We sell garden machines to private owners and want a battery-powered robotic lawn mower for medium and large gardens. Buyers complain most about laying boundary wires, and about the fringe of grass left along walls.

1. It keeps lawns of up to 1,500 m² and can cut the whole lawn within one day. It mows for 2 hours on a charge, from an 18 V battery.
2. No boundary wire. It finds its own way, including under trees, and avoids objects and animals. Mobile coverage can be assumed.
3. It cuts at least 190 mm wide. The owner can set the height at least from 25 to 50 mm. Lawns are uneven.
4. Along a wall, on at least one side of the mower, no more than 40 mm stays uncut.
5. It climbs 25° on wet grass.
6. At most 750 mm long, 500 mm wide and 300 mm high, to pass garden gates and go under benches. At most 15 kg, so that one person can carry it.
7. The blades stop within 2 s when it is lifted, tipped over or stopped by hand. Feet and fingers are kept from them as EN 50636-2-107 asks.
8. It lives outdoors from spring to autumn, in sun and rain, and is hosed down: IPX5.
9. It charges itself at our existing dock, which gives 21 V and 3 A. The mower enters nose first and meets two contacts, 118 mm apart and 160 mm above the ground.
10. Owners change the blades, and our dealers the battery, with ordinary hand tools.
11. We plan 30,000 a year, for the middle of the market: cost counts, but not ahead of safety or cut.

We assemble in house. Our suppliers cover plastics and rubber moulding, sheet metal and stamping, machining, casting, forging, extrusion, powder metal, wire and tube work, welding, coating and electronics, and we buy standard parts freely.

---

**What the slope and the lawn ask for**

I plan on 13.1 kg. On 25° the weight pulls back with 13.1 × 9.81 × sin 25° = 54 N, and soft grass adds about 12 N, so the wheels must push with 66 N.

Speed follows from area. At 0.45 m/s, in lanes of 200 mm, the mower cuts 0.45 × 0.2 × 3,600 = 324 m² an hour. A lawn of 1,500 m² takes 4.6 hours of mowing and two charges of about 2.5 hours, for 7 Ah at 3 A with a slow end: under 10 hours before turns.

**Three driven wheels, because wet grass is slippery**

The usual layout has two driven wheels and free castors. If the castors carry a third of the weight, the driven wheels need a grip of tan 25° / 0.67 = 0.70, which I don't expect from wet grass. With every wheel driven it is 0.47. Four driven wheels would need a fourth drive, and would scrub the turf unless two of them steered. So I take two large front wheels and one small steered rear wheel, 355 mm behind them.

The front gearmotors give 4 N m at a radius of 105 mm, 38 N each. The rear hub motor gives 2 N m at 55 mm, 36 N. That is 112 N against 66 N, and the front pair alone gives 76 N. At 41 rpm the front wheels run at 0.45 m/s.

Each front drive sits in a glass-filled nylon arm that swings ±2.4° about a lengthwise axis, so its wheel moves about 6 mm up and down. In a jolt of three times its load of about 40 N, with half of that sideways, the outer wheel bearing sees (120 N × 36 mm + 60 N × 105 mm) / 18 mm = 590 N; a 6001 bearing stands over 2,000 N at rest.

**Steering without tearing the turf**

A worm gearmotor of 1 N m drives the kingpin through 15 and 40 teeth: 2.7 N m before losses, at 124°/s. Turning the tyre on the spot takes under 1 N m (48 N × 0.7 × 17 mm = 0.6 N m). The kingpin is a stainless tube, 20 mm outside and 14 mm inside. It is weakest at its 18 mm foot, welded into the fork 124 mm above the lawn. A side force of 72 N at the lawn bends it there with 9 N m, or 25 MPa. The hub motor's cable runs up through it into a loose coil of two turns, and moulded stops at ±100° keep that coil from winding up.

**Two cutters, since one can't be safe and reach the wall**

The main disc carries six swinging blades on a 220 mm circle. The skirt's hem stands 84 mm outside the blades at the side, to keep feet away. That alone would leave more than 80 mm uncut, and moving the disc outward would give up the distance.

So a second, small disc with three of the same blades runs on the right, behind a guard whose bars leave 7 mm slots. Its blades reach to 13 mm from the guard's outer lip. The two swaths miss each other by 16 mm; the return lane, with the mower's left side to the wall, covers that gap. The price is that this disc cuts at a fixed 50 mm.

**A deck that can always rise**

The main motor hangs in a cup on two parallel links of 80 mm. A vertical slide would be shorter, but would have to run in wet clippings. A finger on the cup rests on a helical cam, which a knob turns through ±144° for 20 to 60 mm. Nothing holds the finger down, so the deck can lift off over a root, by 48 mm at the lowest cut but only 8 mm at the highest. A spring carries part of its weight, which leaves about 8 N on the cam; turning it takes 8 N × 17 mm × tan 36° = 0.1 N m, to which the knob's detent adds a few tenths. A motorised lift would need a seventh motor, and the two drive boards have three bridges each, all used.

**One sealed box under an open shell**

The shell has a hatch, a stop button, a camera pod and charging fins. Sealing all of those costs more than sealing one box. So the main electronics sit in a tub of glass-filled polypropylene, which takes up hardly any water. Its ABS lid presses a silicone ring from 3.1 to 2.4 mm. The shell only sheds rain; keypad and camera are sealed by themselves. Heat leaves through two die-cast sinks in the tub's floor.

**Finding the way, and knowing when to stop**

A satellite receiver with corrections over 4G gives position, and a stereo camera with a time-of-flight camera covers trees and obstacles. The antenna lies at the tail, the camera in the nose.

If the bumper does hit something, 13.1 kg at 0.45 m/s brings 1.3 J. Its two springs go from 16 to 61 N over 16 mm and take 0.6 J; the braking wheels must take the rest.

Lifted front wheels drop onto their lower buffers, and the rear wheel sinks 4 mm; sensors see each. After 0.2 s both cutters are switched off and braked. Beyond 35° the tilt alone stops them. The stop button opens two switches in series, which cut each drive rail by a transistor and by a relay, with no controller between. The relay then lays a resistor across the rail, and that brakes the motors.

**How the pieces are made at 30,000 a year**

Most of the larger pieces are injection moulded, with walls mainly of 2.2 to 2.8 mm and draft along the pull. The shell and most parts on top are painted PC-ABS or ASA; structure is glass-filled polypropylene, or nylon where loads are higher. The fork and link bracket are stamped from 3 mm stainless sheet. Wheel hubs, disc hub and pinion are sintered with their flats. The rims are moulded round steel hubs, so that the wheel nuts clamp steel and not plastic. Shafts and kingpin are turned; link pins, bumper rods and blade screws are headed. Motors, bearings, seals, battery, cameras and radio are bought.

**Cables, assembly and service**

The leads of the front drives, both cutters and the bump sensors enter the tub through a grommet each. Leads from the shell end in plugs on the lid, keyed by kind, long enough to be plugged in with the shell held 150 mm up. The cutter's cable has a slack loop above the links.

The tub is built mostly from below: steering and rear wheel, deck, front drives, cam, wheels, edge cutter. Electronics and lid follow from above, then the shell, skirt, bumper and battery. Discs, blades and edge guard go on last.

Each blade is held by one screw with a 3 mm hexagon socket. The three edge blades lie behind a guard with four screws. The battery lies behind a cover with four screws.

**Check against the brief**

1. Area: met by calculation, under 10 hours before turns. Run time: a pack of 5 Ah would hold 18 V × 5 Ah = 90 Wh, which at an average of 45 W is 2 hours with no reserve, and would fall short as it ages. So the pack has 7 Ah, with cells of the same size: 18 V × 7 Ah = 126 Wh, and 101 Wh once it has aged to 80%. Over 2 hours that allows 50 W; whether the average stays below it, also with the comb of point 7, is to be tested. The cells cost more, and must still give the peak current.
2. No wire: met. Accuracy under trees and the avoiding of animals: to be tested.
3. Width: met, 220 mm against 190. Height: met under the main disc, 20 to 60 mm against 25 to 50. Missed in the border strip, which stays at 50 mm. Do you accept that for a strip of about 70 mm along walls, or must the small disc get a height setting? Its guard lies 10 mm below the blades, so at 25 mm it would hang 15 mm above the lawn and would have to float like the main deck.
4. Wall: 13 mm by geometry, which leaves 27 mm for steering error; to be tested.
5. Slope: met in torque; grip to be tested. There is no friction brake, only shorted windings and gearing. The windings slow a roll but hold nothing at standstill. Whether friction in the gears holds the mower on 25° is to be tested; if not, the front gearmotors need a holding brake.
6. Size: met, 680 × 440 × 260 mm against 750 × 500 × 300. Mass: met, 13.1 kg against 15, which leaves 1.9 kg for the comb still to come.
7. Stopping time, and probes at both cutters: to be tested. Guarding of the main blades: missed at cuts below 40 mm. The skirt's hem stands 40 mm above the lawn, so at lower cuts the main blades run below it, by 20 mm at the lowest, and only the distance of 84 mm guards them there. The deck shield therefore needs a comb around the blades that reaches below them at every height. Its gaps must let grass in, so the distance stays; their width, what the comb costs in drag and cut, and whether the deck still rises over roots with it, are to be worked out and tested. Above 15° of tilt a slope can unload the uphill front wheel. Not counting that wheel by itself would weaken the detection of lifting, so a hanging wheel stops the cutters at any tilt, and steeper slopes are mown straight up and down. False stops there, above all in the turns and beside walls, are to be tested.
8. IPX5: to be tested. Sun: not shown; the unpainted outer parts of polycarbonate and polypropylene, among them hatch, camera window, bumper, skirt and rims, need UV-stabilised grades and a weathering test.
9. Dock: met in spacing and height; the fins stand 118 mm apart, and the upright front edges of their contacts reach from 152 to 166 mm. These lie 35 mm behind the bumper's front; whether the dock's contacts reach that far is to be tested. The voltage fits, as five cells in series are full at 5 × 4.2 V = 21 V; the blocking diode takes a few tenths of a volt, and the charge lost by that is to be measured.
10. Service: met, with a 3 mm hexagon key and a cross-head screwdriver; edge blades take longer.
11. Volume: the processes suit it. Cost: not costed; the pieces must be priced before release.

Two clearances need watching. With the suspension on its upper buffer, the tyre studs pass the shell by an estimated 3.8 mm, and by 1.4 mm once the buffer is squeezed down to its seat. I want that gap measured on the first shells, and the shell given more room there if the studs touch. A push of 50 N on the edge housing moves it an estimated 1 mm toward its blades, which have about 6 mm.

The model that follows doesn't yet contain the comb named under point 7, and we can't release the mower without it, or without your answer under point 3.

design.py (build123d, millimetres) builds the pieces and their assembly, and ends with product, the parts list, where each made piece names the folder of its shop programs. Part 1 of 4:

FILE: design.py
"""Three-wheel-drive robotic lawn mower with an edge cutter. X forward, Y left, Z up; the origin lies on the lawn under the middle of the front axle."""

import functools
import math

from build123d import *


WALL, THIN, DRAFT = 2.8, 2.2, 1.0
BOSS_D, PILOT_D, CLEAR_D, BOSS_DEPTH = 8.6, 3.3, 4.6, 12  # for 4.2 x 13 screws for plastics
SMALL_BOSS_D, SMALL_PILOT_D, SMALL_CLEAR_D, SMALL_DEPTH = 6.4, 2.3, 3.3, 9  # for 2.9 x 9.5 screws for plastics
GROMMET_HOLE, MOTOR_HOLE, CABLE_D = 10, 18, 4.5  # each hole passes its cable's plug
GASKET_T, GASKET_GAP, PAD_T = 2, 1.3, 4  # closed-cell foam
RUBBER_GRIP, KEY_SQUEEZE = 0.6, 1  # a pushed-in rubber part's oversize, and the key mat's
CABLE_GRIP, WALL_GRIP, SMALL_GRIP, LARGE_GRIP = 0.5, 0.4, 1, 1.3  # a grommet's undersize on its cable and on the wall, and its oversize in a small and a large hole
INSERT_AF, INSERT_L, INSERT_THREAD = 6, 7.5, 6.6  # DIN 16903 hexagon insert M4, moulded in
RIB_BITE, SENSOR_DEPTH, ACCESS_D = 0.15, 10.5, 10  # crush ribs, pilots for 2.9 x 13 screws, holes for a driver
D_BORE = (8.05, 7.05)  # for 8 mm shafts with a flat

# Front wheels
AXLE_Z, WHEEL_R, WHEEL_FACE_Y, WHEEL_W = 105, 105, 190, 42
RIM_R, TREAD_R, LUGS, LUG_ROWS = 92, 96, 30, (-8.5, -28)
COVER_R, SPOKES, POCKET_ANGLE, CAP_D = 88.6, 5, 65, 26
RIM_WEB = -17  # outer face of the rim's web, from the wheel's face
RIM_HUB, HUB_R, HUB_FLANGE, HUB_KEYS = (-25, -11), 9, (17, 4), (12, 3, 4)  # the steel hub: ends, radius, its flange's radius and thickness, count, width and depth of the notches
COVER_SCREW_R = 62

# Crown: the one surface of top panel, hatch and stop button
CROWN_X, CROWN_Z, CROWN_R, CROWN_FALL, CROWN_ACROSS_R = -190, 260, 1000, 740, 540
PANEL_T, LEDGE_W = 2.6, 10

# Shell: its lines at 17 stations from the tail to the nose, left side. None: the line has faded into the surface there.
HEM_Z, ARCH_X, ARCH_R, SHOULDER_R = 112, 1, 116.5, 200
PANEL_EDGE = [(-376, 0), (-373, 36), (-363, 66), (-341, 82), (-291, 89), (-225, 93), (-161, 96), (-101, 98), (-50, 98),
              (0, 97), (45, 94), (76, 91), (99, 86), (115, 75), (126, 57), (132, 30), (134, 0)]
SHOULDER = [(-398, 0, 239), (-394, 44, 238), (-381, 84, 235), (-353, 103, 235), (-295, 108, 240), (-227, 111, 244), (-162, 114, 245), (-101, 115, 241), (-52, 113, 234),
            (0, 111, 223), (48, 109, 209), (87, 107, 192), (122, 103, 175), (153, 95, 159), None, None, None]
VALLEY = [None] * 7 + [(-101, 139, 224), (-54, 136, 221), (0, 130, 217), (50, 124, 202), (91, 117, 183), (127, 112, 166), (157, 104, 152), None, None, None]
CREST = [None] * 7 + [(-101, 159, 212), (-56, 160, 221), (0, 165, 228), (54, 164, 218), (99, 153, 197), (135, 136, 174), (163, 112, 149), (183, 82, 142), (195, 42, 141), (198, 0, 141)]
CREASE = [(-412, 0, 214), (-408, 52, 212), (-391, 100, 207), (-358, 128, 202), (-297, 144, 198), (-228, 157, 196), (-162, 168, 194), (-101, 183, 193), (-58, 189, 210),
          (0, 191, 226), (57, 191, 213), (100, 190, 174), (121, 188, 128), (149, 159, 114), (175, 113, 125), (198, 56, 125), (204, 0, 125)]
FLARE = [(-426, 0, 141), (-422, 56, 141), (-405, 108, 141), (-368, 142, 141), (-299, 159, 138), (-228, 167, 135), (-162, 174, 133)] + [None] * 10
HEM = [(-434, 0), (-430, 58), (-413, 112), (-373, 151), (-300, 168), (-228, 176), (-162, 182), (-101, 189)] + [None] * 9
BAND_Z, FLANK_R, ARCH_Y = 126, 220, 168
TAIL_TRIM = (124, 178, 192)  # half width, lower and upper edge
NOSE_RECESS = (150, 126, 121)  # half width at the hem and at the upper edge, height of that edge
NOSE_WALL, NOSE_WALL_Z = [(196, 34, 150), (169, 108, 200), (134, 156, 0), (100, 156, 0)], 114
RAIN_X, RAIN_Y, RAIN_Z, RAIN_PITCH = -222, -106, 240, 10
RAIN_SEAT_Z = RAIN_Z - 6  # the pins are bonded in bosses that reach down to it
FIN_X, FIN_Y, FIN_LENGTH, FIN_W, FIN_SEAT_Z = 162, 59, 42, 9, 150
FIN_SCREWS, FIN_EAR_T, CONTACT_T = [(FIN_X - 8, side * 12) for side in (1, -1)], 2.5, 1.5  # from the fin's middle plane
FIN_BLADE = [(-14, -2), (16.5, -2), (16.5, 15.5), (4.5, 24.6), (-14, 21.5)]  # from the fin's middle and its seat
CONTACT = [(-2, -13, 0.8), (2.8, -13, 0.8), (2.8, 2, 0.8), (17.6, 2, 0.8), (17.6, 16, 1.5), (4.8, 25.8, 1.5), (-2, 24.6, 0.8)]  # with a tab that its lead is soldered to
RAIN_PINS = [(RAIN_X + side * RAIN_PITCH / 2, RAIN_Y) for side in (1, -1)]
PANEL_POSTS = [(-330, 71, 229), (-245, 80, 235), (30, 83, 207)]  # x, y, height of the seat
SHELL_POSTS = [(104, 130, 160), (-175, 148, 198), (-333, 119, 202)]

# Hatch, stop button and the console under them
OPENING = [(-25, 0, 300), (-28, 64, 26), (-150, 67, 600), (-258, 56, 11), (-263, 0, 280)]
HATCH_GAP, HATCH_FRONT, HATCH_OPEN = 1.4, -61, 76.5
HATCH_BEVEL, HATCH_BEVEL_EDGE = (6, 1.6), [(-262, 0), (-260.5, 28), (-258.5, 48), (-250, 57)]  # width and depth of the panel's bevel behind the hatch, and the edge that it runs along
HINGE_X, HINGE_Z, HINGE_Y, HATCH_STOP = -243, 248, (40, 46), [(-252, 30, 239)]
STOP_X, STOP_POST_Y, STOP_TRAVEL, STOP_SEAT_Z, STOP_POST_Z = -44, 44, 4, 237, 215
HATCH_REST, CATCH_HEAD = [(-74, 54, 240)], 2.41  # magnets on the heads of two steel screws
STOP_SCREW_Y, STOP_PLUNGER_Y, STOP_PLUNGER_Z = 16, 30, 226.8
CONSOLE = [(-21, 79, 6), (-214, 76, 10), (-232, 61, 10), (-269, 61, 8)]
CONSOLE_Z, ISLAND, ISLAND_Z = 220, (-196, -94, 46), 241
CONSOLE_SCREWS = [(-45, 71), (-195, 68)]
KEY_X, KEY_YS, KEY_SWITCH_H, LCD_X = -174, (-27, -9, 9, 27), 4.3, -130
KEYPAD_Z, KEYPAD_HOLES, KEYPAD_PLUG = 229.2, [(-186, 36), (-104, 36)], (-145, 34)

# Camera pod
POD_RIM = [(125, 0, 240), (111, 69, 17), (47, 64, 3), (41, 53, 3), (20, 50, 7)]
POD_FOOT = [(109, 0, 240), (96, 66, 17), (48, 62, 3), (42, 51, 3), (22, 48, 7)]
POD_FLOOR_Z, POD_RIM_Z, POD_TOP_Z = 194, 237, 247
POD_SCREWS = [(36, 38), (78, 52)]
LENS_Y, LENS_Z, CAMERA_X = 32, 219, (86, 96)
POD_POST_Z, CARRIER_Z, CARRIER_T, CARRIER_SCREWS, CAMERA_SCREW_Y = 230, 236, 1.5, [(66, 22)], 16
WINDOW = (52, 203, 233)  # half width, lower and upper edge
HEADLIGHT_Y, HEADLIGHT_Z, CARRIER = 7, 204, (59, 199, 42)  # the carrier's rear edge, lower edge and half width
CARRIER_HOLES = [(CAMERA_SCREW_Y, LENS_Z, 3.4), (-CAMERA_SCREW_Y, LENS_Z, 3.4), (0, LENS_Z, 12), (HEADLIGHT_Y, HEADLIGHT_Z, 4)]

# Bumper, skirt and edge cutter housing
BUMPER = [(215, 42, 230), (187, 122, 400), (145, 194, 12), (100, 195, 0)]
BUMPER_END_X, BUMPER_Z, CHIN_Z = 126, (65, 109), 79
BUMPER_PAD = (9, 71, 105, 1.2)  # at each end: length, lower and upper edge, height
ROD_Y, ROD_Z, ROD_SEAT_X, BUMPER_TRAVEL, GUIDE_X = 80, 92, 176, 16, (80, 116)
ROD_D, ROD_SPIGOT, ROD_WASHER_T, ROD_BUFFER_T, ROD_YAW = 8, 11, 1.6, 4, 1.4
BUMPER_TEETH, TOOTH_Z = [(20, 192), (60, 185)], 72.5  # y, x of the tip
DECK_LINE_Z = 111.5  # top of skirt and edge housing, under the shell's hem
SKIRT_EDGE = [(-60, 192, 0), (-367, 192, 70), (-463, 64, 160)]
SKIRT_TOP = [(-60, 188, 0), (-371, 160, 60), (-433, 58, 130)]
SKIRT_Z, SKIRT_END_X = (40, 100), -121
SKIRT_SCREWS = [(-135, 150), (-290, 134), (-385, 82), (-385, -82), (-290, -134)]
EDGE_PLAN = [(-277, -238, 14), (-57, -238, 12), (-37, -197, 5), (-109.5, -197, 5), (-109.5, -123, 5), (-232, -123, 5), (-232, -184, 16), (-314, -197, 2)]
EDGE_FOOT = [(x + 6.5 * (k in (3, 4)), y, r) for k, (x, y, r) in enumerate(EDGE_PLAN)]  # the wall behind the tyre leans away from the blades
EDGE_Z, EDGE_LIP, EDGE_LIP_REAR, EDGE_GROOVES = (47, 54, 100), 5, 8, [81 + 3.4 * k for k in range(6)]
EDGE_BEAD = [(-306, -198.5), (-274.5, -231), (-273, -229.5), (-304.5, -197.5)]  # along the rear edge of its top
EDGE_X, EDGE_Y, EDGE_CAP = -165, -178, (23, 22, 141)  # the cap's half length, half width and top
EDGE_SCREWS = [(-131, -163), (-207, -151), (-131, -132.5), (-207, -132.5)]  # outer row, inner row
EDGE_RIB_X, EDGE_RIB_Z, EDGE_OPENING_Z = (-138.5, -199.5), 65, 92
GUARD_SEAT_Z, GUARD_POST_Z, GUARD_SCREWS = 52.5, 87, [(-80, -218), (-258, -218), (-119.5, -134), (-221, -134)]
GUARD_R, GUARD_Z, GUARD_BARS, GUARD_BAR_W = 58.2, (40, 44.5), range(-228, -157, 10), 3  # the room for the blades, and the bars under it
EDGE_CAP_SCREWS = [(-185, -149), (-153, -149)]
EDGE_MOTOR_Z, EDGE_MOTOR_D, EDGE_MOTOR_PCD, EDGE_BLADE_Z, EDGE_PIVOT_R = 72, 36, 26, 50, 25
EDGE_MOTOR_L, EDGE_CABLE_Z, EDGE_HUB_Z = 47, 133, (57, 66)

# Chassis: a sealed tub and its lid
TUB = [(112, 70, 20), (78, 122, 30), (-250, 122, 80), (-345, 88, 60), (-392, 40, 30)]
RIM_Z, FLANGE_W, GROOVE = 160, 16, (4.2, 2.4)
FRONT_FLOOR, MID_FLOOR, REAR_FLOOR, FLOOR_STEPS = 148, 108, 131, (-48, -287)
WELL, WELL_Z = (-258, -68, 36), 174
LID_Z, LID_T = (186, 204, 218), 2.5  # front, middle, rear
LID_SCREWS = [(123, 38), (104, 102), (40, 133), (-55, 133), (-152, 133), (-222, 133), (-311, 112), (-376, 72), (-403, 0)]
BAY, BAY_Z, BAY_SCREWS, BATTERY = (52, 98, 53), 70, [(58, 60), (92, 60)], (44.4, 104.4, 73.6)
BATTERY_PLUG, BATTERY_PLUG_HOLE, BATTERY_PLUG_NOSE, BATTERY_KEY_Y = (86, -40), 16, (10, 12), 20
MAIN_BOARD, MAIN_BOARD_Z, MAIN_BOARD_HOLES = (5, 94, 160), 160, [(42, 75), (-42, 75)]  # middle in x, length, width
DRIVE_BOARD, DRIVE_BOARD_HOLES, SINK_AT, SINK_WINDOW, SINK_SCREWS = (120, 54), [(55, 22), (-55, 22)], (-150, 84), (112, 40), [(69, 20), (-69, 20)]
SINK_Z, SINK_T, SINK_BOSS, SINK_FINS = MID_FLOOR + WALL + GASKET_GAP, 3, 5, 6
VISION_AT, VISION_SIZE, VISION_HOLES, RADIO_AT, RADIO_HOLES = (-160, 0, 182), (90, 58, 13), [(40, 24), (-40, 24)], (85, 4, 160), [(0, 26)]
SADDLE_T, SADDLE_Y, SADDLE_SCREWS, SINK_PAD = 2, (40.5, 55), [(SINK_AT[0] + dx, 50) for dx in (28, -28)], (56, -40, -28.5, 6)  # inside of a leg and tip of a foot; the pad's half length, edges and height
LID_HOLE_D, LID_SCATTER = 5.2, 0.005  # the lid's holes are slots toward its spigot, longer by this share of their distance from it
ANTENNA_AT, ANTENNA_SCREW_R, GROUND_PLANE_D, GROUND_PLANE_T = (-322, 0, 226), 34, 100, 1
BRUSH_AT = (-117, 146, 144)
GROMMETS = {"left drive": (-22, 86, FRONT_FLOOR), "right drive": (-22, -86, FRONT_FLOOR), "cutter": (-90, 0, WELL_Z), "left bump": (60, 109, FRONT_FLOOR), "right bump": (60, -109, FRONT_FLOOR)}
LID_SOCKETS = {"camera": (-203, -57), "keypad": (-245, 34), "headlight": (-245, 56), "plus": (-125, 104), "minus": (-125, -104), "stop A": (-165, 80), "stop B": (-165, -80), "rain": (-255, -100)}
LID_CODES = {"camera": (8, 60), "keypad": (7, 80), "headlight": (2, 100), "plus": (1, 120), "minus": (1, 140), "stop": (2, 160), "rain": (2, 180)}  # poles, and the angle between the two keys
HARNESS_Z, PLUG_REACH, SOCKET_TAIL, ANTENNA_GROMMET = 214, 9, 5.5, (-300, 62, LID_Z[2])
SOCKETS = {"battery": (52, -40), "radio": (52, 18), "left drive": (-31, 50), "right drive": (-31, -50), "keypad": (-32, 12), "vision": (-32, -16), "encoder": (-14, -30), "rain": (-23, -75),
           "stop A": (-28, 30), "left lift": (10, 72), "right lift": (10, -72), "rear lift": (1, -31), "left bump": (32, 66), "right bump": (32, -66),
           "headlight": (40, 7), "plus": (-10, 70), "minus": (-10, -70), "stop B": (-38.5, -30)}  # on the main board
DRIVE_SOCKETS = {"supply": (51, 0), "front": (32, 20), "middle": (0, 20), "rear": (-32, 20)}  # from a drive board's middle
VENT_AT, CELL_ANTENNA = (-150, 95, LID_Z[1]), (-150, -60, LID_Z[1] - LID_T - 1)

# Front axle: each drive swings about a lengthwise axis near the middle
SWING_Y, SWING, TUBE_Y, TUBE_R, BUSH_X = 24, 2.4, (17, 116), 27.6, (30.7, 42.7)
GEARMOTOR_Y, GEARMOTOR_D, GEARMOTOR_FLANGE_D, GEARMOTOR_PCD = (24, 112), 45, 48, 41
HUB_BEARING_Y, NOSE_END_Y, SPACER_L, END_PLAY = (129, 147), 162, 10, 0.3
SPRING_Y, SPRING_Z, LIFT_MAGNET_Y, LIFT_MAGNET_Z, BUMP_PAD_Y, BUFFER_D = 104, (133, 165), 82, 141.5, 62, 10
BUFFER_GIVE = 0.7  # then the arm meets the buffer's seat; the studs clear the shell by 3.8 mm at the buffer, and by 1.4 mm there
AXLE_SCREWS, AXLE_FLOOR_Z = [(38, 44), (38, 112), (-38, 44), (-38, 112)], 70.5
LIFT_SWITCH, BUMP_SWITCH = (15, LIFT_MAGNET_Y, FRONT_FLOOR + WALL), (73.5, 94, 104)

# Steered rear wheel
STEER_X, STEER_RANGE, REAR_DROP, REAR_R, HUB_MOTOR_R, REAR_W, REAR_STUDS = -355, 100, 4, 55, 44, 52, 16
FORK_GAP, FORK_T, FORK_Z, FORK_W, FORK_HOLE_D, FORK_SCREW_D, KINGPIN_FLATS, AXLE_END = 76, 3, 124, 40, 18.2, 3.6, 18, 56
KINGPIN_BUSH, KINGPIN_BUSH_Z, CASE_Z, GEAR_Z, KINGPIN_TOP = (20.08, 32, 8), (141, 166), (171, 174), (182.5, 190.5), 196
GEAR_HUB_Z, STEER_STOP_R, STEER_LUG, ENCODER_RING = CASE_Z[1] + REAR_DROP, (20, 23.6), 12, (36, 44, 2.5)
DROP_SWITCH_Y, HUB_LEAD, HUB_LEAD_LOOP_Z, CABLE_GUARD_SCREWS = 40.5, (34.5, 119.3), 212, [(7.5, 98), (-7.5, 76)]  # the lead's run up the fork's leg and under its crown; (x, z)
CABLE_GUARD_WALL, CABLE_GUARD_HALF, CABLE_GUARD_CORNER = 1.8, 5.4, FORK_T + 0.8
CABLE_GUARD_Y = HUB_LEAD[0] - CABLE_D / 2 - 0.3 - CABLE_GUARD_WALL
HUB_LEAD_LOOP = [(0, 0), (32, 0), (32, 32), (-12, 32), (-12, -12), (42, -12), (42, 41), (-21, 41), (-21, -22), (35, -22)]  # corners of its coil under the lid
MODULE, GEAR_TEETH, PINION_TEETH = 1.5, 40, 15
GEAR_CENTRES = MODULE * (GEAR_TEETH + PINION_TEETH) / 2
CASE_SCREWS, ENCODER_POST = [(-15, 38), (-15, -38), (45, -42), (10, 62)], (0, -40, GEAR_Z[1] + 4)  # from the kingpin
KINGPIN_CLIP_Z, STEER_SHAFT_END = GEAR_Z[1] + END_PLAY, GEAR_Z[1] + 0.2 - CASE_Z[0]
STEER_MOTOR_SCREWS = [(GEAR_CENTRES + dx, y) for dx in (-14, 14) for y in (-14, 28)]

# Cutting deck, drawn at a cutting height of 40 mm
DISC_X, BLADE_Z, CUT_D, BLADES, HEIGHT_RANGE, FLOAT = -174, 40, 220, 6, 20, 28
BLADE = (35, 18, 0.6, 9)  # length, width, thickness, hole from the end
PIVOT_R = round(math.sqrt((CUT_D / 2) ** 2 - (BLADE[1] / 2) ** 2) - BLADE[0] + BLADE[3], 1)
BLADE_SHOULDER, BLADE_RELIEF, DISC_SEAT_Z, HUB_PCD = 1.2, 2.4, 48.5, 28
CUTTER_Z, CUTTER_D, CUTTER_L, CUTTER_PCD, SHIELD_R = 64, 52, 60, 40, 117
CUP_TOP_Z = WELL_Z - FLOAT  # the cup's rim ends the float at the well's roof, and the cable lies free in its notch
LINK_X, LINK_L, LINK_Z, LINK_W, BRACKET_T, PIN_D, PIN_GRIP = -56, 80, (96, 135), 44, 3, 6, 52.4
LINK_EYE_D, PIN_SEAT_D = PIN_D + 0.1, PIN_D + 0.05  # the play tilts the disc by under half a degree
BRACKET_SCREWS = [(LINK_X + 7.5, 9)]
CUTTER_LEAD_Z, CUTTER_LEAD_BOW = 141.5, 24
CUTTER_LEAD_LOOP = [(-112, 146), (GROMMETS["cutter"][0], 150)]  # corners (x, z) of the slack loop above the links
CAM_X, CAM_R, CAM_Z, CAM_TURN, FINGER_Z, KNOB_R, KNOB_TOP_Z = -232, (15.5, 18.7), 103, 144, 130, 19, 240
CAM_SHAFT_Z, KNOB_Z, KNOB_LUG, DETENT_R, DETENTS, TAPPED_DEPTH = (106, 222), 207, 8, 17.4, 9, 9
CAM_FLATS = [(CAM_SHAFT_Z[0] - 1, CAM_SHAFT_Z[0] + 13), (KNOB_Z + 1, CAM_SHAFT_Z[1] + 1)]


def slope(degrees):
    return math.tan(math.radians(degrees))


def polar(r, degrees, x=0, y=0):
    return x + r * math.cos(math.radians(degrees)), y + r * math.sin(math.radians(degrees))


def circle_of(r, count, first=0):
    return [polar(r, first + 360 * k / count) for k in range(count)]


def both_sides(half):
    """Points of the left side, then their mirror images in reverse: an outline runs on anticlockwise."""
    return [*half, *[(p[0], -p[1], *p[2:]) for p in half[::-1] if p[1]]]


def front_view(half):
    """Points (y, z) up the left side, then down the right."""
    return [*half, *[(-p[0], *p[1:]) for p in half[::-1] if p[0]]]


def rect(x0, x1, y0, y1, r=0):
    return [(x0, y0, r), (x1, y0, r), (x1, y1, r), (x0, y1, r)]


# Keypad, rain pins and bumper rods; a turned or headed piece is given by its half section (radius, height)
KEYPAD_X, KEYPAD_BOARD, KEYPAD_VENT = (KEYPAD_HOLES[0][0] + KEYPAD_HOLES[1][0]) / 2, (92, 82), (-120, -24)
RAIN_PIN = [(0, -12), (1.2, -12), (1.55, -11.2), (1.55, 0), (2.5, 0), (2.5, 1.8), (1.7, 2.6), (0, 2.6)]
ROD_SPRING_X, ROD_CLIP = GUIDE_X[1] + ROD_BUFFER_T + ROD_WASHER_T, GUIDE_X[0] - ROD_SEAT_X - 0.1
ROD_SHOULDER, ROD_END, BUMP_MAGNET_L = ROD_SPRING_X + BUMPER_TRAVEL - ROD_SEAT_X, ROD_CLIP - 5.9, 6
BUMPER_ROD = [(0, ROD_SPIGOT), (3.6, ROD_SPIGOT), (4, ROD_SPIGOT - 1), (4, 0), (5, 0), (5, ROD_SHOULDER), (4, ROD_SHOULDER), (4, ROD_CLIP), (3.5, ROD_CLIP), (3.5, ROD_CLIP - 1), (4, ROD_CLIP - 1),
              (4, ROD_END + 0.4), (3.6, ROD_END), (0, ROD_END)]

# Tub, its bosses and gaskets
FLANGE_Z = RIM_Z - GROOVE[1]
SINK_PLACES = both_sides([SINK_AT])
SINK_BOSSES = [(x + dx, y + dy) for x, y in SINK_PLACES for dx, dy in both_sides(SINK_SCREWS)]
TOWERS = both_sides(SHELL_POSTS[1:])
PILLARS = [*[(x, y, FLANGE_Z - WALL, DECK_LINE_Z) for x, y in SKIRT_SCREWS + EDGE_SCREWS], *[(x, y, FRONT_FLOOR, AXLE_Z) for x, y in both_sides(AXLE_SCREWS)],
           *[(x, y, FRONT_FLOOR, BAY_Z - GASKET_GAP) for x, y in both_sides(BAY_SCREWS)]]
BUMP_PAD_Z = round(SPRING_Z[0] + (BUMP_PAD_Y + 5 - SWING_Y) * slope(SWING), 1)
DROOP_PAD_Z, CHIMNEY_Z = AXLE_FLOOR_Z + 3, (LID_Z[1] - LID_T - 5.6, LID_Z[1] - LID_T - 0.6)
SINK_GASKET = (rect(-63, 63, -27, 27, 8), rect(-SINK_WINDOW[0] / 2, SINK_WINDOW[0] / 2, -SINK_WINDOW[1] / 2, SINK_WINDOW[1] / 2, 4))
BAY_GASKET = (rect(BAY[0] - 4, BAY[1] + 4, -BAY[2] - 2.1, BAY[2] + 2.1, 5), rect(BAY[0] + 2, BAY[1] - 2, -BAY[2] + 2.5, BAY[2] - 2.5, 3))
BATTERY_PAD, THERMAL_PAD = rect(-18, 18, -28, 28, 3), rect(-47, 47, -6, 6, 2)

# Wheel shafts, fork and kingpin
SHAFT_Y = (GEARMOTOR_Y[1] + 3, HUB_BEARING_Y[0], WHEEL_FACE_Y + RIM_HUB[0] + 0.5, WHEEL_FACE_Y + RIM_HUB[1] - 2.5, WHEEL_FACE_Y)  # head, seat, flats, thread, end
SHAFT_STEPS, SHAFT_FLATS, SOCKET_AF, SOCKET_DEPTH = [y - SHAFT_Y[0] for y in SHAFT_Y], 8.4, 8.1, 11
WHEEL_SHAFT = [(0, 0), (7.5, 0), (8, 0.5), (8, SHAFT_STEPS[1]), (6, SHAFT_STEPS[1]), (6, SHAFT_STEPS[3] - 0.5), (5.5, SHAFT_STEPS[3]), (4, SHAFT_STEPS[3]), (4, SHAFT_STEPS[4] - 0.8), (3.2, SHAFT_STEPS[4]), (0, SHAFT_STEPS[4])]
SPACER = [(6.05, 0), (7.7, 0), (8, 0.3), (8, SPACER_L - 0.3), (7.7, SPACER_L), (6.05, SPACER_L)]
FORK_LEG = [(-FORK_W / 2, FORK_Z - 20, 0), (-14, REAR_R - 12, 4), (-4.1, REAR_R - 12, 1.5), (-4.1, REAR_R + 5.2, 2), (4.1, REAR_R + 5.2, 2), (4.1, REAR_R - 12, 1.5), (14, REAR_R - 12, 4),
            (FORK_W / 2, FORK_Z - 20, 0), (FORK_W / 2, FORK_Z + 10, 0), (-FORK_W / 2, FORK_Z + 10, 0)]
KINGPIN = [(7, FORK_Z), (8.6, FORK_Z), (9, FORK_Z + 0.4), (9, FORK_Z + FORK_T), (12, FORK_Z + FORK_T), (12, KINGPIN_BUSH_Z[0] - 0.5), (11.5, KINGPIN_BUSH_Z[0]), (10, KINGPIN_BUSH_Z[0]),
           (10, KINGPIN_CLIP_Z), (9.5, KINGPIN_CLIP_Z), (9.5, KINGPIN_CLIP_Z + 1.3), (10, KINGPIN_CLIP_Z + 1.3), (10, KINGPIN_TOP - 0.6), (9.4, KINGPIN_TOP), (7, KINGPIN_TOP)]  # groove for a DIN 471 clip

# Cutting deck and blades
CUP_PIN_X = LINK_X - LINK_L - DISC_X
BRACKET_LEG = [(-10, FRONT_FLOOR - 12, 0), (-8, LINK_Z[0] - 8, 6), (8, LINK_Z[0] - 8, 6), (12.6, FRONT_FLOOR - 12, 0), (12.6, FRONT_FLOOR + 5, 0), (-10, FRONT_FLOOR + 5, 0)]
LINK_PIN = [(0, -PIN_GRIP - 3.5), (PIN_D / 2 - 0.4, -PIN_GRIP - 3.5), (PIN_D / 2, -PIN_GRIP - 3), (PIN_D / 2, -PIN_GRIP - 0.8), (2.5, -PIN_GRIP - 0.8), (2.5, -PIN_GRIP), (PIN_D / 2, -PIN_GRIP),
            (PIN_D / 2, 0), (4.8, 0), (4.8, 1.6), (4.4, 2), (0, 2)]
CUP_DRAINS, CUP_DRAIN_D, SHIELD_DRAIN_D = circle_of(CUTTER_D / 2, 2, 90), 3.4, 4  # at the motor's rim
SHIELD_Z = CUTTER_Z - 3
SHIELD_TOP = [(11, SHIELD_Z), (38, SHIELD_Z), (106, SHIELD_Z - 4), (SHIELD_R - 1, SHIELD_Z - 9), (SHIELD_R, SHIELD_Z - 16)]
SHIELD_UNDER = [(11, SHIELD_Z - 2.5), (38, SHIELD_Z - 2.5), (105.4, SHIELD_Z - 6.5), (SHIELD_R - 3.3, SHIELD_Z - 10.6), (SHIELD_R - 2.4, SHIELD_Z - 16)]
HUB_Z, HUB_D = (DISC_SEAT_Z, DISC_SEAT_Z + 6, DISC_SEAT_Z + 9.5), (38, 16)
DISC_Z = BLADE_Z + BLADE_SHOULDER
DISC_UNDER = [(0, DISC_Z + 0.4), (8.6, DISC_Z + 0.4), (9, DISC_SEAT_Z - 2.5), (24, DISC_SEAT_Z - 2.5), (56, DISC_Z), (PIVOT_R + 9, DISC_Z)]
DISC_TOP = [(0, DISC_Z + 2.4), (6.5, DISC_Z + 2.4), (6.7, DISC_SEAT_Z), *[(HUB_D[0] / 2 + r, DISC_SEAT_Z + z) for r, z in ((0.1, 0), (0.15, 1.5), (0.6, 2), (1.6, 2), (1.7, 0))],
            (24, DISC_SEAT_Z), (56, DISC_Z + 2.5), (PIVOT_R + 6.6, DISC_Z + 2.5), (PIVOT_R + 6.8, DISC_Z + 7), (PIVOT_R + 8.8, DISC_Z + 7)]
BLADE_OUTLINE, BLADE_HOLE_D, BEVEL, BLADE_LAND = rect(-BLADE[3], BLADE[0] - BLADE[3], -BLADE[1] / 2, BLADE[1] / 2, 0.6), 6.3, 20, 0.1
BLADE_SCREW = [(0, -2.6), (3.8, -2.6), (4.5, -1.6), (4.5, 0), (3, 0), (3, BLADE_SHOULDER), (1.5, BLADE_SHOULDER), (1.5, BLADE_RELIEF), (2, BLADE_RELIEF), (2, BLADE_SHOULDER + 6), (0, BLADE_SHOULDER + 6)]
CAM_RATIO = math.degrees(math.asin(HEIGHT_RANGE / LINK_L)) / CAM_TURN  # the links' swing for a degree of the knob
DETENT_PITCH, DETENT_DEPTH = 2 * CAM_TURN / (DETENTS - 1), 1.0

# Springs: wire, outside diameter, active coils, free length, fitted length and ends
SPRINGS = {"suspension": (2, 14.6, 5, 36.1, SPRING_Z[1] - SPRING_Z[0], "closed"),
           "bumper": (1.3, 13.4, 10, 60, round(ROD_SEAT_X - ROD_SPRING_X, 1), "closed"),
           "stop": (0.8, 11.6, 4, 23, round(STOP_SEAT_Z - CONSOLE_Z - THIN, 1), "closed"),
           "detent": (0.8, 5.5, 8, 16.9, 13.8, "closed"),
           "float": (0.8, 8, 44, 50, round(math.hypot(LINK_L, LINK_Z[1] - LINK_Z[0]) - PIN_D, 1), "hooks")}


# ---------------------------------------------------------------- sketches and features

def plan(corners, z=0, inset=0):
    """A sketch through anticlockwise corners (x, y, radius), set in by inset."""
    points, bends = [Vector(c[0], c[1], z) for c in corners], []
    for k, corner in enumerate(corners):
        a, b = (points[k] - points[k - 1]).normalized(), (points[(k + 1) % len(points)] - points[k]).normalized()
        turn, left = math.atan2(a.cross(b).Z, a.dot(b)), Vector(-a.Y - b.Y, a.X + b.X).normalized()
        way, tip = math.copysign(1, turn), points[k] + left * (inset / math.cos(turn / 2))
        r = max(corner[2] - way * inset, 0.4) if corner[2:] and corner[2] else 0
        reach = r * abs(math.tan(turn / 2))
        bends.append((tip - a * reach, tip + left * (way * r * (1 / math.cos(turn / 2) - 1)), tip + b * reach, r))
    edges = []
    for (start, middle, end, r), after in zip(bends, bends[1:] + bends[:1]):
        edges += ([Edge.make_three_point_arc(start, middle, end)] if r else []) + [Edge.make_line(end, after[0])]
    return Face(Wire(edges))


def section(points, plane=Plane.XZ):
    """A sketch through points (across, up) on a plane: a half section to revolve, or a side view."""
    return Face(Wire.make_polygon([plane.from_local_coords(p) for p in points]))


def ruled(*sketches):
    return Solid.make_loft([s.outer_wire() for s in sketches], ruled=True)


def taper(corners, root, tip, inset=0, draft=DRAFT):
    """A drafted extrusion that narrows from its root to its tip."""
    return ruled(plan(corners, root, inset), plan(corners, tip, inset + abs(tip - root) * slope(draft)))


def flared(corners, root, tip, inset=0, draft=0.5):
    """A drafted extrusion that has the outline's size at its tip."""
    return taper(corners, root, tip, inset - abs(tip - root) * slope(draft), draft)


def prism(corners, z0, z1, inset=0):
    return Solid.extrude(plan(corners, z0, inset), (0, 0, z1 - z0))


def block(x0, x1, y0, y1, z0, z1):
    return Solid.make_box(x1 - x0, y1 - y0, z1 - z0, Plane((x0, y0, z0)))


def across(corners, y0, y1, inset=0):
    """A side view (x, z, radius) drawn out along Y."""
    return Solid.extrude(Plane.XZ.offset(-y0) * plan(corners, 0, inset), (0, y1 - y0, 0))


def along(corners, x0, x1, inset=0, draft=0):
    """A front view (y, z, radius) drawn out along X; with draft it narrows toward x1."""
    return Plane.YZ * taper(corners, x0, x1, inset, draft)


def rod(start, end, d, end_d=None):
    start, way = Vector(start), Vector(end) - Vector(start)
    on = Plane(start, z_dir=way)
    return Solid.make_cone(d / 2, end_d / 2, way.length, on) if end_d and end_d != d else Solid.make_cylinder(d / 2, way.length, on)


def post(x, y, root, tip, d, draft=DRAFT):
    """A round boss or core pin along Z that measures d at its tip."""
    return rod((x, y, root), (x, y, tip), d + 2 * abs(tip - root) * slope(draft), d)


def hole(x, y, z0, z1, d):
    return post(x, y, z0, z1, d, 0)


def cored(x, y, mouth, floor, d=PILOT_D):
    """A blind hole with draft that measures d a screw's grip in from its mouth."""
    return post(x, y, mouth, floor, d - 2 * max(abs(floor - mouth) - 5, 0) * slope(0.6), 0.6)


def turned(points):
    return Solid.revolve(section(points), 360, Axis.Z)


def join(*solids):
    add(list(solids))


def cut(*solids):
    add(list(solids), mode=Mode.SUBTRACT)


def bosses(places, small=False):
    """Screw bosses (x, y, root, tip) with their cored pilot holes, on the part being built."""
    d, pilot, depth = (SMALL_BOSS_D, SMALL_PILOT_D, SMALL_DEPTH) if small else (BOSS_D, PILOT_D, BOSS_DEPTH)
    join(*[post(x, y, root, tip, d, 0.6) for x, y, root, tip in places])
    cut(*[cored(x, y, tip, tip + math.copysign(depth, root - tip), pilot) for x, y, root, tip in places])


def pillar_core(x, y, root, tip):
    return post(x, y, root + WALL + 1, tip + BOSS_DEPTH + 2.5, 5.4, 1.2)


def pillars(places):
    """Long screw bosses (x, y, root, tip) that hang from a wall and are cored from above."""
    join(*[post(x, y, root + 1, tip, 9.4, 1.2) for x, y, root, tip in places])
    cut(*[pillar_core(*p) for p in places], *[cored(x, y, tip, tip + BOSS_DEPTH) for x, y, root, tip in places])


def crush_ribs(d, z0, z1, inward=True):
    """Eight round ribs along Z that bite into a ring of diameter d: they take up what a moulded seat scatters."""
    return [hole(x, y, z0, z1, 1.2) for x, y in circle_of(d / 2 + (0.6 - RIB_BITE) * (1 if inward else -1), 8, 22.5)]


def fence(x, y, turn, root, seat):
    """A lip beside a sensor's boss that keeps the sensor from turning on its one screw."""
    way = math.copysign(1, seat - root)
    return Pos(x, y) * Rot(0, 0, turn) * (flared(rect(-2, 2, 0, 5.9), root, seat + way * 2.5) - block(-4, 4, -1, 4.65, *sorted((seat, seat + way * 3))))


def gear_outline(teeth, z, backlash=0.1):
    """A sketch of an involute spur gear, 20 degrees, with a tooth on +X."""
    pitch, edges = MODULE * teeth / 2, []
    base, root, tip = pitch * math.cos(math.radians(20)), pitch - 1.25 * MODULE, pitch + MODULE
    involute = lambda r: math.tan(a := math.acos(min(base / r, 1))) - a
    half = lambda r: math.degrees(math.pi / 2 / teeth - backlash / 2 / pitch + involute(pitch) - involute(r))
    radii = [root + (tip - root) * k / 4 for k in range(5)]
    for k in range(teeth):
        at = lambda r, a: Vector(*polar(r, 360 * k / teeth + a), z)
        edges += [Edge.make_spline([at(r, -half(r)) for r in radii]), Edge.make_three_point_arc(at(tip, -half(tip)), at(tip, 0), at(tip, half(tip))),
                  Edge.make_spline([at(r, half(r)) for r in radii[::-1]]), Edge.make_three_point_arc(at(root, half(root)), at(root, 180 / teeth), at(root, 360 / teeth - half(root)))]
    return Face(Wire(edges))


def with_flats(d, flats, z0, z1, both=True):
    """A round of diameter d with two flats, or one on +X, that measures flats across."""
    return hole(0, 0, z0, z1, d) & block(-flats / 2 if both else -d, flats / 2 if both else flats - d / 2, -d, d, z0, z1)


def flat_socket(mouth, floor):
    """A moulded socket for a flatted 8 mm shaft, which it fits at its floor."""
    d, flat = D_BORE
    return post(0, 0, mouth, floor, d, 0.55) & flared(rect(-d, flat - d / 2, -d, d), mouth, floor, 0, 0.55)


# ---------------------------------------------------------------- shell and top

def crown_z(x, y=0):
    t = x - CROWN_X
    return CROWN_Z - t * t / (2 * CROWN_R) * (1 + t / CROWN_FALL) - y * y / (2 * CROWN_ACROSS_R)


@functools.cache
def crown(drop=0.0):
    """All that lies under the crown, lowered by drop."""
    def side_view(y):
        xs = [-400 + 40 * k for k in range(15)]
        top = Edge.make_spline([(x, y, crown_z(x, y) - drop) for x in xs], parameters=xs)
        corners = [top @ 1, (xs[-1], y, 120 - drop - y * y / 900), (xs[0], y, 120 - drop - y * y / 900), top @ 0]
        return Wire([top, *(Edge.make_line(a, b) for a, b in zip(corners, corners[1:]))])
    return Solid.make_loft([side_view(y) for y in (-120, 0, 120)])


def heading(line, k):
    """The direction of a line of stations at station k; it crosses the middle plane squarely."""
    return Vector(0, 1, 0) if k == 0 else Vector(0, -1, 0) if k == len(line) - 1 else (line[k + 1] - line[k - 1]).normalized()


def halves_of(line):
    """A line of stations as two smooth curves, left and right."""
    steps = [(math.dist(CREASE[k], CREASE[k + 1]) + 2 * math.dist(PANEL_EDGE[k], PANEL_EDGE[k + 1])) / 3 for k in range(len(CREASE) - 1)]
    marks = [sum(steps[:k]) for k in range(len(CREASE))]
    ends = [Vector(0, line[1].Y / steps[0], 0), Vector(0, -line[-2].Y / steps[-1], 0)]
    left = Edge.make_spline(line, ends, parameters=marks, scale=False)
    return left, left.mirror(Plane.XZ)


def skin_through(bands, caps=()):
    """A solid whose faces are lofted through bands of two or three lines each; caps are flat lines that close it."""
    faces = [face for band in bands for side in (0, 1) for face in Shell.make_loft([Wire([halves_of(line)[side]]) for line in band], ruled=len(band) == 2).faces()]
    return Solid(Shell(faces + [Face(Wire(halves_of(line))) for line in caps])).fix()


def panel_line(inset, drop=None, z=None):
    edge = [Vector(p) for p in PANEL_EDGE]
    points = [p + heading(edge, k).cross(Vector(0, 0, 1)) * inset for k, p in enumerate(edge)]
    return [Vector(p.X, p.Y, crown_z(p.X, p.Y) - drop if z is None else z) for p in points]


@functools.cache
def shell_lines(inset=0.0):
    """Thirteen lines round the shell, from below the hem up to the ledge under the top panel, set in by inset."""
    crease, edge, ledge, rows = [Vector(p) for p in CREASE], panel_line(0, PANEL_T + 0.3), panel_line(LEDGE_W, PANEL_T + 0.4), []
    flat = [Vector(p.X, p.Y) for p in crease]
    for k, top in enumerate(crease):
        def on_arc(a, b, share, radius=SHOULDER_R):
            return a + (b - a) * share + (b - a).cross(heading(flat, k)).normalized() * ((b - a).length ** 2 * share * (1 - share) / (2 * radius))
        out, low = Vector(0, 0, 1).cross(heading(flat, k)), HEM_Z - 22
        hem = Vector(*HEM[k], low) if HEM[k] else flat[k] + out * (1 + (top.Z - low) * slope(1.2)) + Vector(0, 0, low)
        band = Vector(*HEM[k], BAND_Z) - out if FLARE[k] else hem + (top - hem) * 0.33
        flare = Vector(FLARE[k]) if FLARE[k] else hem + (top - hem) * 0.5
        shoulder = Vector(SHOULDER[k]) if SHOULDER[k] else edge[k] + (Vector(CREST[k]) - edge[k]) * 0.74
        crest = Vector(CREST[k]) if CREST[k] else on_arc(top, shoulder, 0.36)
        valley = Vector(VALLEY[k]) if VALLEY[k] else (crest + shoulder) / 2 if CREST[k] else on_arc(top, shoulder, 0.68)
        scoop = on_arc(crest, valley, 0.5, -SHOULDER_R if CREST[k] else SHOULDER_R)
        flank = on_arc(flare, top, 0.5, FLANK_R if k < 4 else 20 * FLANK_R)
        rows.append([hem, band, flare, flank, top, on_arc(top, crest, 0.5), crest, scoop, valley, on_arc(valley, shoulder, 0.5), shoulder, edge[k], ledge[k]])
    lines = [list(line) for line in zip(*rows)]

    def inward(i, k):
        normals = [heading(lines[i], k).cross(lines[j + 1][k] - lines[j][k]).normalized() for j in (max(i - 1, 0), min(i, len(lines) - 2))]
        way = (normals[0] + normals[1]) / (1 + normals[0].dot(normals[1]))
        return Vector(way.X, way.Y, 0) if i == 0 else Vector(0, 0, -1.1) if i == len(lines) - 1 else way
    return [[p + inward(i, k) * inset for k, p in enumerate(line)] for i, line in enumerate(lines)]


def shell_bands(inset):
    lines = shell_lines(inset)
    return [lines[a:b + 1] for a, b in ((0, 1), (1, 2), (2, 4), (4, 6), (6, 8), (8, 10), (10, 11), (11, 12))]


@functools.cache
def shell_body(inset):
    """The room inside the shell's surface, closed over the top opening."""
    lines, lid = shell_lines(inset), [Vector(p.X * 0.9 - 12, p.Y * 0.6, CROWN_Z + 10) for p in panel_line(LEDGE_W, z=0)]
    return skin_through([*shell_bands(inset), [lines[-1], lid]], [lines[0], lid])


def wheel_arches():
    return [rod((ARCH_X, side * ARCH_Y, AXLE_Z), (ARCH_X, side * 300, AXLE_Z), 2 * ARCH_R) for side in (1, -1)]


def edge_cap_notch():
    return across(rect(EDGE_X - EDGE_CAP[0] - 1, EDGE_X + EDGE_CAP[0] + 1, HEM_Z - 30, EDGE_CAP[2] + 0.8, 5), -300, -150)


def tail_slot(inset=0, draft=0.6):
    half, low, high = TAIL_TRIM
    return along([(-half + 8, low, 2), (half - 8, low, 2), (half, high, 2), (-half, high, 2)], -340, -480, inset - 0.5, draft)


def nose_recess():
    foot, half, top = NOSE_RECESS
    return along(front_view([(foot + 5, HEM_Z - 2), (half, top)]), 140, 230)


def nose_wall():
    """The back of the recess over the bumper; it stands upright so that the core can leave."""
    outline = both_sides(NOSE_WALL)
    return (flared(outline, 150, NOSE_WALL_Z, 0, 0.6) - taper(outline, NOSE_WALL_Z, 150, 1.4, 0.6)) & block(143, 230, -200, 200, 0, 200)


def rain_dish(wall=0):
    oval = rect(RAIN_X - 11, RAIN_X + 11, RAIN_Y - 5.5, RAIN_Y + 5.5, 5.4)
    dish = ruled(plan(oval, RAIN_Z - wall, -wall), plan(oval, RAIN_Z + 12, -wall - 6))
    return dish if wall else dish - taper(rect(RAIN_X - 1, RAIN_X + 1, RAIN_Y - 9, RAIN_Y + 9), RAIN_Z - 1, RAIN_Z + 1.5, 0, 8)  # a low rib between the pins


def fin_slot(y, inset=0):
    return rect(FIN_X - FIN_LENGTH / 2 + inset, FIN_X + FIN_LENGTH / 2 - inset, y - FIN_W / 2 + inset, y + FIN_W / 2 - inset, FIN_W / 2 - 0.5 - inset)


@functools.cache
def make_shell():
    outer, inner, inside = shell_lines(0), shell_lines(WALL), shell_body(WALL / 2)
    with BuildPart() as shell:
        add(skin_through([*shell_bands(0), *shell_bands(WALL), [outer[0], inner[0]], [outer[-1], inner[-1]]]))
        cut(block(-500, 300, -300, 300, 0, HEM_Z))
        cut(*wheel_arches(), edge_cap_notch(), tail_slot(), nose_recess())
        join(*(nose_wall() & inside).solids())
        # posts for the chassis and the charging fins, and the rain sensor's dish
        fins = [(x, y + side * FIN_Y) for x, y in FIN_SCREWS for side in (1, -1)]
        under = [*[post(x, y, z + 36, z, BOSS_D, 0.6) for x, y, z in both_sides(SHELL_POSTS)], *[post(x, y, FIN_SEAT_Z + 26, FIN_SEAT_Z, SMALL_BOSS_D, 0.6) for x, y in fins], rain_dish(THIN)]
        join(*(Compound(under) & inside).solids())
        join(*[post(x, y, z + 26, z - WALL, 14) & crown(PANEL_T + 1.6) for x, y, z in both_sides(PANEL_POSTS)], *[post(x, y, RAIN_Z - 1, RAIN_SEAT_Z, SMALL_BOSS_D) for x, y in RAIN_PINS])
        pilots = [*[cored(x, y, z, z + 30) for x, y, z in both_sides(SHELL_POSTS)], *[cored(x, y, FIN_SEAT_Z, FIN_SEAT_Z + 18, SMALL_PILOT_D) for x, y in fins]]
        cut(*(Compound(pilots) & shell_body(WALL + 0.05)).solids(),
            *[post(x, y, z + 30, z, BOSS_D + 1) for x, y, z in both_sides(PANEL_POSTS)], *[hole(x, y, z - 5, z + 1, CLEAR_D) for x, y, z in both_sides(PANEL_POSTS)],
            rain_dish(), *[hole(x, y, RAIN_SEAT_Z - 1, RAIN_Z + 1, 3.2) for x, y in RAIN_PINS], *[prism(fin_slot(side * FIN_Y), 135, 190) for side in (1, -1)])
    return shell.part


def make_tail_trim():
    with BuildPart() as trim:
        add(shell_body(0.8) & tail_slot(0.05))
        join(shell_body(WALL + 0.05) & tail_slot(-2.2, 0))  # the flange that it is bonded by
        cut(shell_body(WALL + 1.4))
    return trim.part


def pod_body(inset=0):
    """The camera pod below its rim, and on above it."""
    rim, foot = both_sides(POD_RIM), both_sides(POD_FOOT)
    whole = ruled(plan(foot, POD_FLOOR_Z - 4, inset), plan(rim, POD_RIM_Z + 4, inset))
    return whole & block(0, 200, -100, 100, POD_FLOOR_Z + inset, POD_RIM_Z + 4)


def pod_cable_way():
    """A notch in the floor and the hidden rear wall: the cables leave by it, and water drains."""
    return taper(rect(10, 32, -12, 12, 2), POD_FLOOR_Z - 6, HARNESS_Z + 5, 0, 3)


def hatch_bevel():
    (width, depth), line = HATCH_BEVEL, both_sides(HATCH_BEVEL_EDGE[::-1])
    wedge = lambda x, y: [(x + width, y, crown_z(x + width, y) - 2 * depth), (x + width, y, CROWN_Z + 2), (x - 2 * width, y, crown_z(x - 2 * width, y) + depth)]
    return Solid.make_loft([Wire.make_polygon(wedge(x, y)) for x, y in line], ruled=True) & prism(both_sides(OPENING), 225, 270).moved(Pos(-width - 1, 0))


@functools.cache
def make_top_panel():
    rings = [panel_line(0, z=150), panel_line(0, 1.6), panel_line(6, -0.4), panel_line(6, z=CROWN_Z + 10)]
    posts = [*both_sides(PANEL_POSTS), *[(x, y, CONSOLE_Z + THIN) for x, y in both_sides(CONSOLE_SCREWS)]]
    with BuildPart() as panel:
        add((crown() & skin_through(list(zip(rings, rings[1:])), [rings[0], rings[-1]])) - crown(PANEL_T))
        join(pod_body(-WALL) & crown(1.2), *[post(x, y, CROWN_Z, z, BOSS_D - 0.4, 0.6) & crown(1.2) for x, y, z in posts])
        cut(pod_body(-0.3) & block(0, 200, -100, 100, POD_FLOOR_Z, 300), prism(both_sides(OPENING), 225, 270))
        cut(hatch_bevel())
        cut(*[cored(x, y, z, crown_z(x, y) - PANEL_T - 0.2) for x, y, z in posts], *[hole(x, y, POD_FLOOR_Z - 4, POD_FLOOR_Z + 1, 3.9) for x, y in both_sides(POD_SCREWS)],
            pod_cable_way())
    return panel.part


def make_hatch():
    notch = [(-86, -22, 4), (-58, -38, 0), (-58, 38, 0), (-86, 22, 4)]
    with BuildPart() as hatch:
        add((crown() & prism(both_sides(OPENING), 225, 270, HATCH_GAP) & block(-300, HATCH_FRONT, -90, 90, 200, 300)) - crown(PANEL_T))
        cut(prism(notch, 225, 270))
        # hinge lugs, and two posts for the magnets that hold it shut
        lugs = [taper(rect(HINGE_X - 4.5, HINGE_X + 4.5, *sorted(side * y for y in HINGE_Y), 1), CROWN_Z, HINGE_Z - 4, -0.2) for side in (1, -1)]
        join(*[s & crown(1.2) for s in (*lugs, *[post(x, y, CROWN_Z, z, 8.6, 0.6) for x, y, z in both_sides(HATCH_REST)])])
        cut(hinge_bore(3.2, 50), *[s for x, y, z in both_sides(HATCH_REST) for s in (hole(x, y, z, z + 3, 6.15), post(x, y, z, crown_z(x, y) - PANEL_T - 0.4, 4.8))])
    return hatch.part


def hinge_bore(d, reach):
    return rod((HINGE_X, -reach, HINGE_Z), (HINGE_X, reach, HINGE_Z), d)


def stop_body(wall=0):
    """The stop button's bar with the hump in its middle; with a wall, the room under them."""
    low, back = CONSOLE_Z + THIN + STOP_TRAVEL - wall, HATCH_FRONT + 1
    bar = both_sides([(-26.4, 0, 300), (-29.4, 62.6, 24), (back, 63.6, 2), (back, 31, 2), (back - 7, 26, 2)])
    top = Plane((STOP_X - 5, 0, 254.8 - wall), (1, 0, -0.22), (0.22, 0, 1))
    hump = ruled(plan(rect(-67, -27, -41, 41, 2), 239, wall), top * plan(rect(-16.5, 16.5, -25, 25, 2), 0, wall))
    return taper(bar, low, 264, wall, 0.6) & (crown(wall - 0.8) + hump)

def make_stop_button():
    """Its posts have the play to let it rock: pressed at one end, it opens the switch on that side."""
    posts = [(STOP_X, side * STOP_POST_Y) for side in (1, -1)]
    with BuildPart() as button:
        add(stop_body() - stop_body(THIN))
        # guide posts with seats for the springs, and a peg over each switch
        inside = stop_body(THIN / 2)
        seats = [flared(rect(x - a, x + a, y - b, y + b), 255, STOP_SEAT_Z, 0, 0.6) for x, y in posts for a, b in ((6.5, 0.6), (0.6, 6.5))]
        join(*[s & inside for s in (*seats, *[post(STOP_X, side * STOP_PLUNGER_Y, 258, STOP_PLUNGER_Z, 3.2, 0.6) for side in (1, -1)])], *[post(x, y, 255, STOP_POST_Z, 7.8, 0.55) & crown(0.4) for x, y in posts])
        cut(*[cored(x, y, STOP_POST_Z, crown_z(x, y) - 2) for x, y in posts])
    return button.part


def pod_cap_body(wall=0):
    rim = both_sides(POD_RIM)
    top = both_sides([(115, 0, 240), (103, 60, 13), (50, 56, 3), (43, 47, 3), (25, 45, 7)])
    return Solid.make_loft([plan(rim, POD_RIM_Z - wall, wall - 0.3).outer_wire(), plan(rim, POD_RIM_Z + 3 - wall / 2, wall - 0.1).outer_wire(), plan(top, POD_TOP_Z - wall, wall / 2).outer_wire()], ruled=True)


def make_pod_cap():
    with BuildPart() as cap:
        add(pod_cap_body())
        join(taper(both_sides([(78, 0, 300), (74, 45, 12), (27, 42, 7)]), POD_TOP_Z, POD_TOP_Z + 0.8, 0, 30))
        cut(pod_cap_body(THIN))
        bosses([(x, y, POD_TOP_Z - 1, CARRIER_Z) for x, y in both_sides(CARRIER_SCREWS)], small=True)
        join(*[post(x, y, POD_TOP_Z - 1, POD_POST_Z, 7.2, 0.6) for x, y in both_sides(POD_SCREWS)])
        cut(*[cored(x, y, POD_POST_Z, POD_TOP_Z - THIN, 2.8) for x, y in both_sides(POD_SCREWS)])
    return cap.part


def pod_front(gap=0):
    """The side view of the pod's black face, whose seam leans forward."""
    return across([(65 + gap, 180), (140, 180), (140, 250), (101 + gap, 250), (65 + gap, 214)], -90, 90)


def pod_window(grow=0, low=WINDOW[1], high=WINDOW[2]):
    return along(rect(-WINDOW[0], WINDOW[0], low, high, 3), 88, 140, -grow)


def pod_lower(side, places):
    """The part of the pod's tub on one side of the seam: hollow towers carry the screws up to the cap."""
    towers = both_sides(places)
    tub = (pod_body() - pod_body(THIN)) & side
    tub = tub.fuse(*[post(x, y, POD_FLOOR_Z + 1, POD_POST_Z, 7.6) for x, y in towers])
    return tub.cut(*[post(x, y, POD_FLOOR_Z - 1, POD_POST_Z + 1, 3.9, 0.8) for x, y in towers])


def make_pod_body():
    with BuildPart() as body:
        add(pod_lower(block(0, 200, -100, 100, 0, POD_RIM_Z) - pod_front(-0.1), POD_SCREWS[:1]))
        cut(pod_cable_way())
    return body.part


def make_pod_face():
    half, low, high = WINDOW
    upright = lambda z, inset: Solid.extrude((pod_body(inset) & block(0, 200, -100, 100, 0, z)).faces().sort_by(Axis.Z)[-1].moved(Pos(0, 0, -2)), (0, 0, 4))
    with BuildPart() as face:
        add(pod_lower(block(0, 200, -100, 100, 0, POD_RIM_Z) & pod_front(), POD_SCREWS[1:]))
        cut(pod_window())
        # the wall leans, so two edges of the window would be sharp: each gets an upright land
        cut(block(88, 140, 3 - half, half - 3, low - 1.5, low + 0.1) - upright(low - 0.7, 0), block(88, 140, 3 - half, half - 3, high - 0.1, high + 1.5) & upright(high + 0.7, THIN))
    return face.part


def headlight_outline(gap=0):
    half, low, _ = WINDOW
    return along(front_view([(60, low - 6), (60, low + 5), (24, low + 5), (19, low + 8)]), 88, 140, -gap)


def pod_pane():
    """What fills the face's opening: set back a little, with a flange behind the wall."""
    return ((pod_body(0.8) & pod_window(-0.05)) + (pod_body(THIN + 0.05) & pod_window(2))) - pod_body(THIN + 1.3)


def make_pod_window():
    with BuildPart() as window:
        add(pod_pane())
        cut(headlight_outline(0.05))
    return window.part


def make_headlight_lens():
    with BuildPart() as lens:
        add(pod_pane() & headlight_outline())
    return lens.part


def sideways(corners, half):
    """A side view drawn out to both sides of the middle plane, with draft."""
    upright = ruled(plan(corners, -half, half * slope(0.6)), plan(corners), plan(corners, half, half * slope(0.6)))
    return Plane.XZ * upright


def contact_in_fin():
    return across(CONTACT, -CONTACT_T / 2, CONTACT_T / 2)


def make_charging_fin():
    foot = rect(-FIN_LENGTH / 2, FIN_LENGTH / 2, -FIN_W / 2, FIN_W / 2, FIN_W / 2 - 0.5)
    with BuildPart() as fin:
        add(prism(foot, -14, 32, 0.15) & across([(-24, 23.4), (24, -9.4), (24, -5.4), (-24, 27.4)], -6, 6))
        join(sideways(FIN_BLADE, 2.2), sideways(rect(-12.5, -3.5, -FIN_EAR_T, 0.1), 16))
        cut(contact_in_fin(), *[prism(rect(x - FIN_X - 1.6, x - FIN_X + 1.6, *sorted((y * 0.86, y * 2)), 1.5), -5, 1) for x, y in FIN_SCREWS])
    return fin.part


def make_charging_contact():
    with BuildPart() as contact:
        extrude(plan(CONTACT), CONTACT_T)
    return contact.part


# ---------------------------------------------------------------- bumper, skirt, edge cutter housing

def bumper_body(wall=0):
    """The bumper as a solid: full depth at the sides, a narrow band over a receding chin in the middle."""
    low, high = BUMPER_Z
    outline, back = both_sides(BUMPER), BUMPER_END_X - 20
    band = along(front_view([(84, 98.4, 3), (125, low - 1, 5), (200, low - 1, 0), (200, high + 0.4, 0)]), back, 230, wall, 0.5)
    chin = along(rect(-130, 130, CHIN_Z, high - 2), back, 230, wall, 0.5)
    return (prism(outline, 55, 120, wall) & band) + (ruled(plan(outline, 72, 15 + wall), plan(outline, 108, 4 + wall)) & chin)


def bumper_back():
    """What lies behind the bumper's rear edge."""
    return prism(both_sides([(182, 42, 200), (158, 108, 300), (BUMPER_END_X, 160, 0), (BUMPER_END_X, 260, 0), (0, 260, 0)]), 0, 200)


def make_bumper():
    (length, low, high, proud), y = BUMPER_PAD, BUMPER[2][1]
    pad = Pos(BUMPER_END_X, y) * Rot(0, 0, -DRAFT) * (Plane.XZ * taper(rect(-9, length, low, high, 3), 0, -0.4 - proud, 0, 50)) - bumper_back()
    with BuildPart() as bumper:
        add(bumper_body() - bumper_body(WALL) - bumper_back())
        join(*[along(rect(y - 1.3, y + 1.3, TOOTH_Z, CHIN_Z + 2.5), x - 20, x, 0, 0.7) - bumper_back() for y, x in front_view(BUMPER_TEETH)])
        join(pad, pad.mirror(Plane.XZ))
        join(*[rod((ROD_SEAT_X, y, ROD_Z), (210, y, ROD_Z), 14, 14.8) & bumper_body(WALL / 2) for y in (ROD_Y, -ROD_Y)])
        cut(*[rod((ROD_SEAT_X, y, ROD_Z), (ROD_SEAT_X + ROD_SPIGOT + 0.5, y, ROD_Z), ROD_D - 0.1) for y in (ROD_Y, -ROD_Y)])
    return bumper.part


def skirt_body(wall=0):
    low, shoulder = SKIRT_Z
    edge, top = both_sides(SKIRT_EDGE), both_sides(SKIRT_TOP)
    return ruled(plan(edge, low - wall, wall - 2), plan(edge, shoulder - wall * 0.7, wall), plan(top, DECK_LINE_Z - wall, wall * 0.6))


def skirt_opening():
    return prism(both_sides([(0, 140, 0), (-270, 127, 40), (-365, 72, 20), (-421, 40, 30)]), 0, 130)


def make_skirt():
    with BuildPart() as skirt:
        add(skirt_body() - skirt_body(WALL))
        cut(skirt_opening(), *[taper(outline, DECK_LINE_Z + 1, SKIRT_Z[0] - 1, inset) for outline, inset in ((rect(SKIRT_END_X - 1, 0, -300, 300), 0), (EDGE_PLAN, -3.2), (rect(-234, 0, -190, 0), 0))])
        cut(*[hole(x, y, DECK_LINE_Z - 5, DECK_LINE_Z + 1, CLEAR_D) for x, y in SKIRT_SCREWS], *[hole(x, y, DECK_LINE_Z - 5, DECK_LINE_Z + 1, ACCESS_D) for x, y, _ in TOWERS[:-1]])
    return skirt.part


def edge_body(wall=0):
    shoulder = EDGE_Z[2]
    return ruled(plan(EDGE_FOOT, GUARD_SEAT_Z - wall, wall - 0.9), plan(EDGE_PLAN, shoulder - wall * 0.2, wall), plan(EDGE_PLAN, DECK_LINE_Z - wall, wall + 3.2 - wall * 0.3))
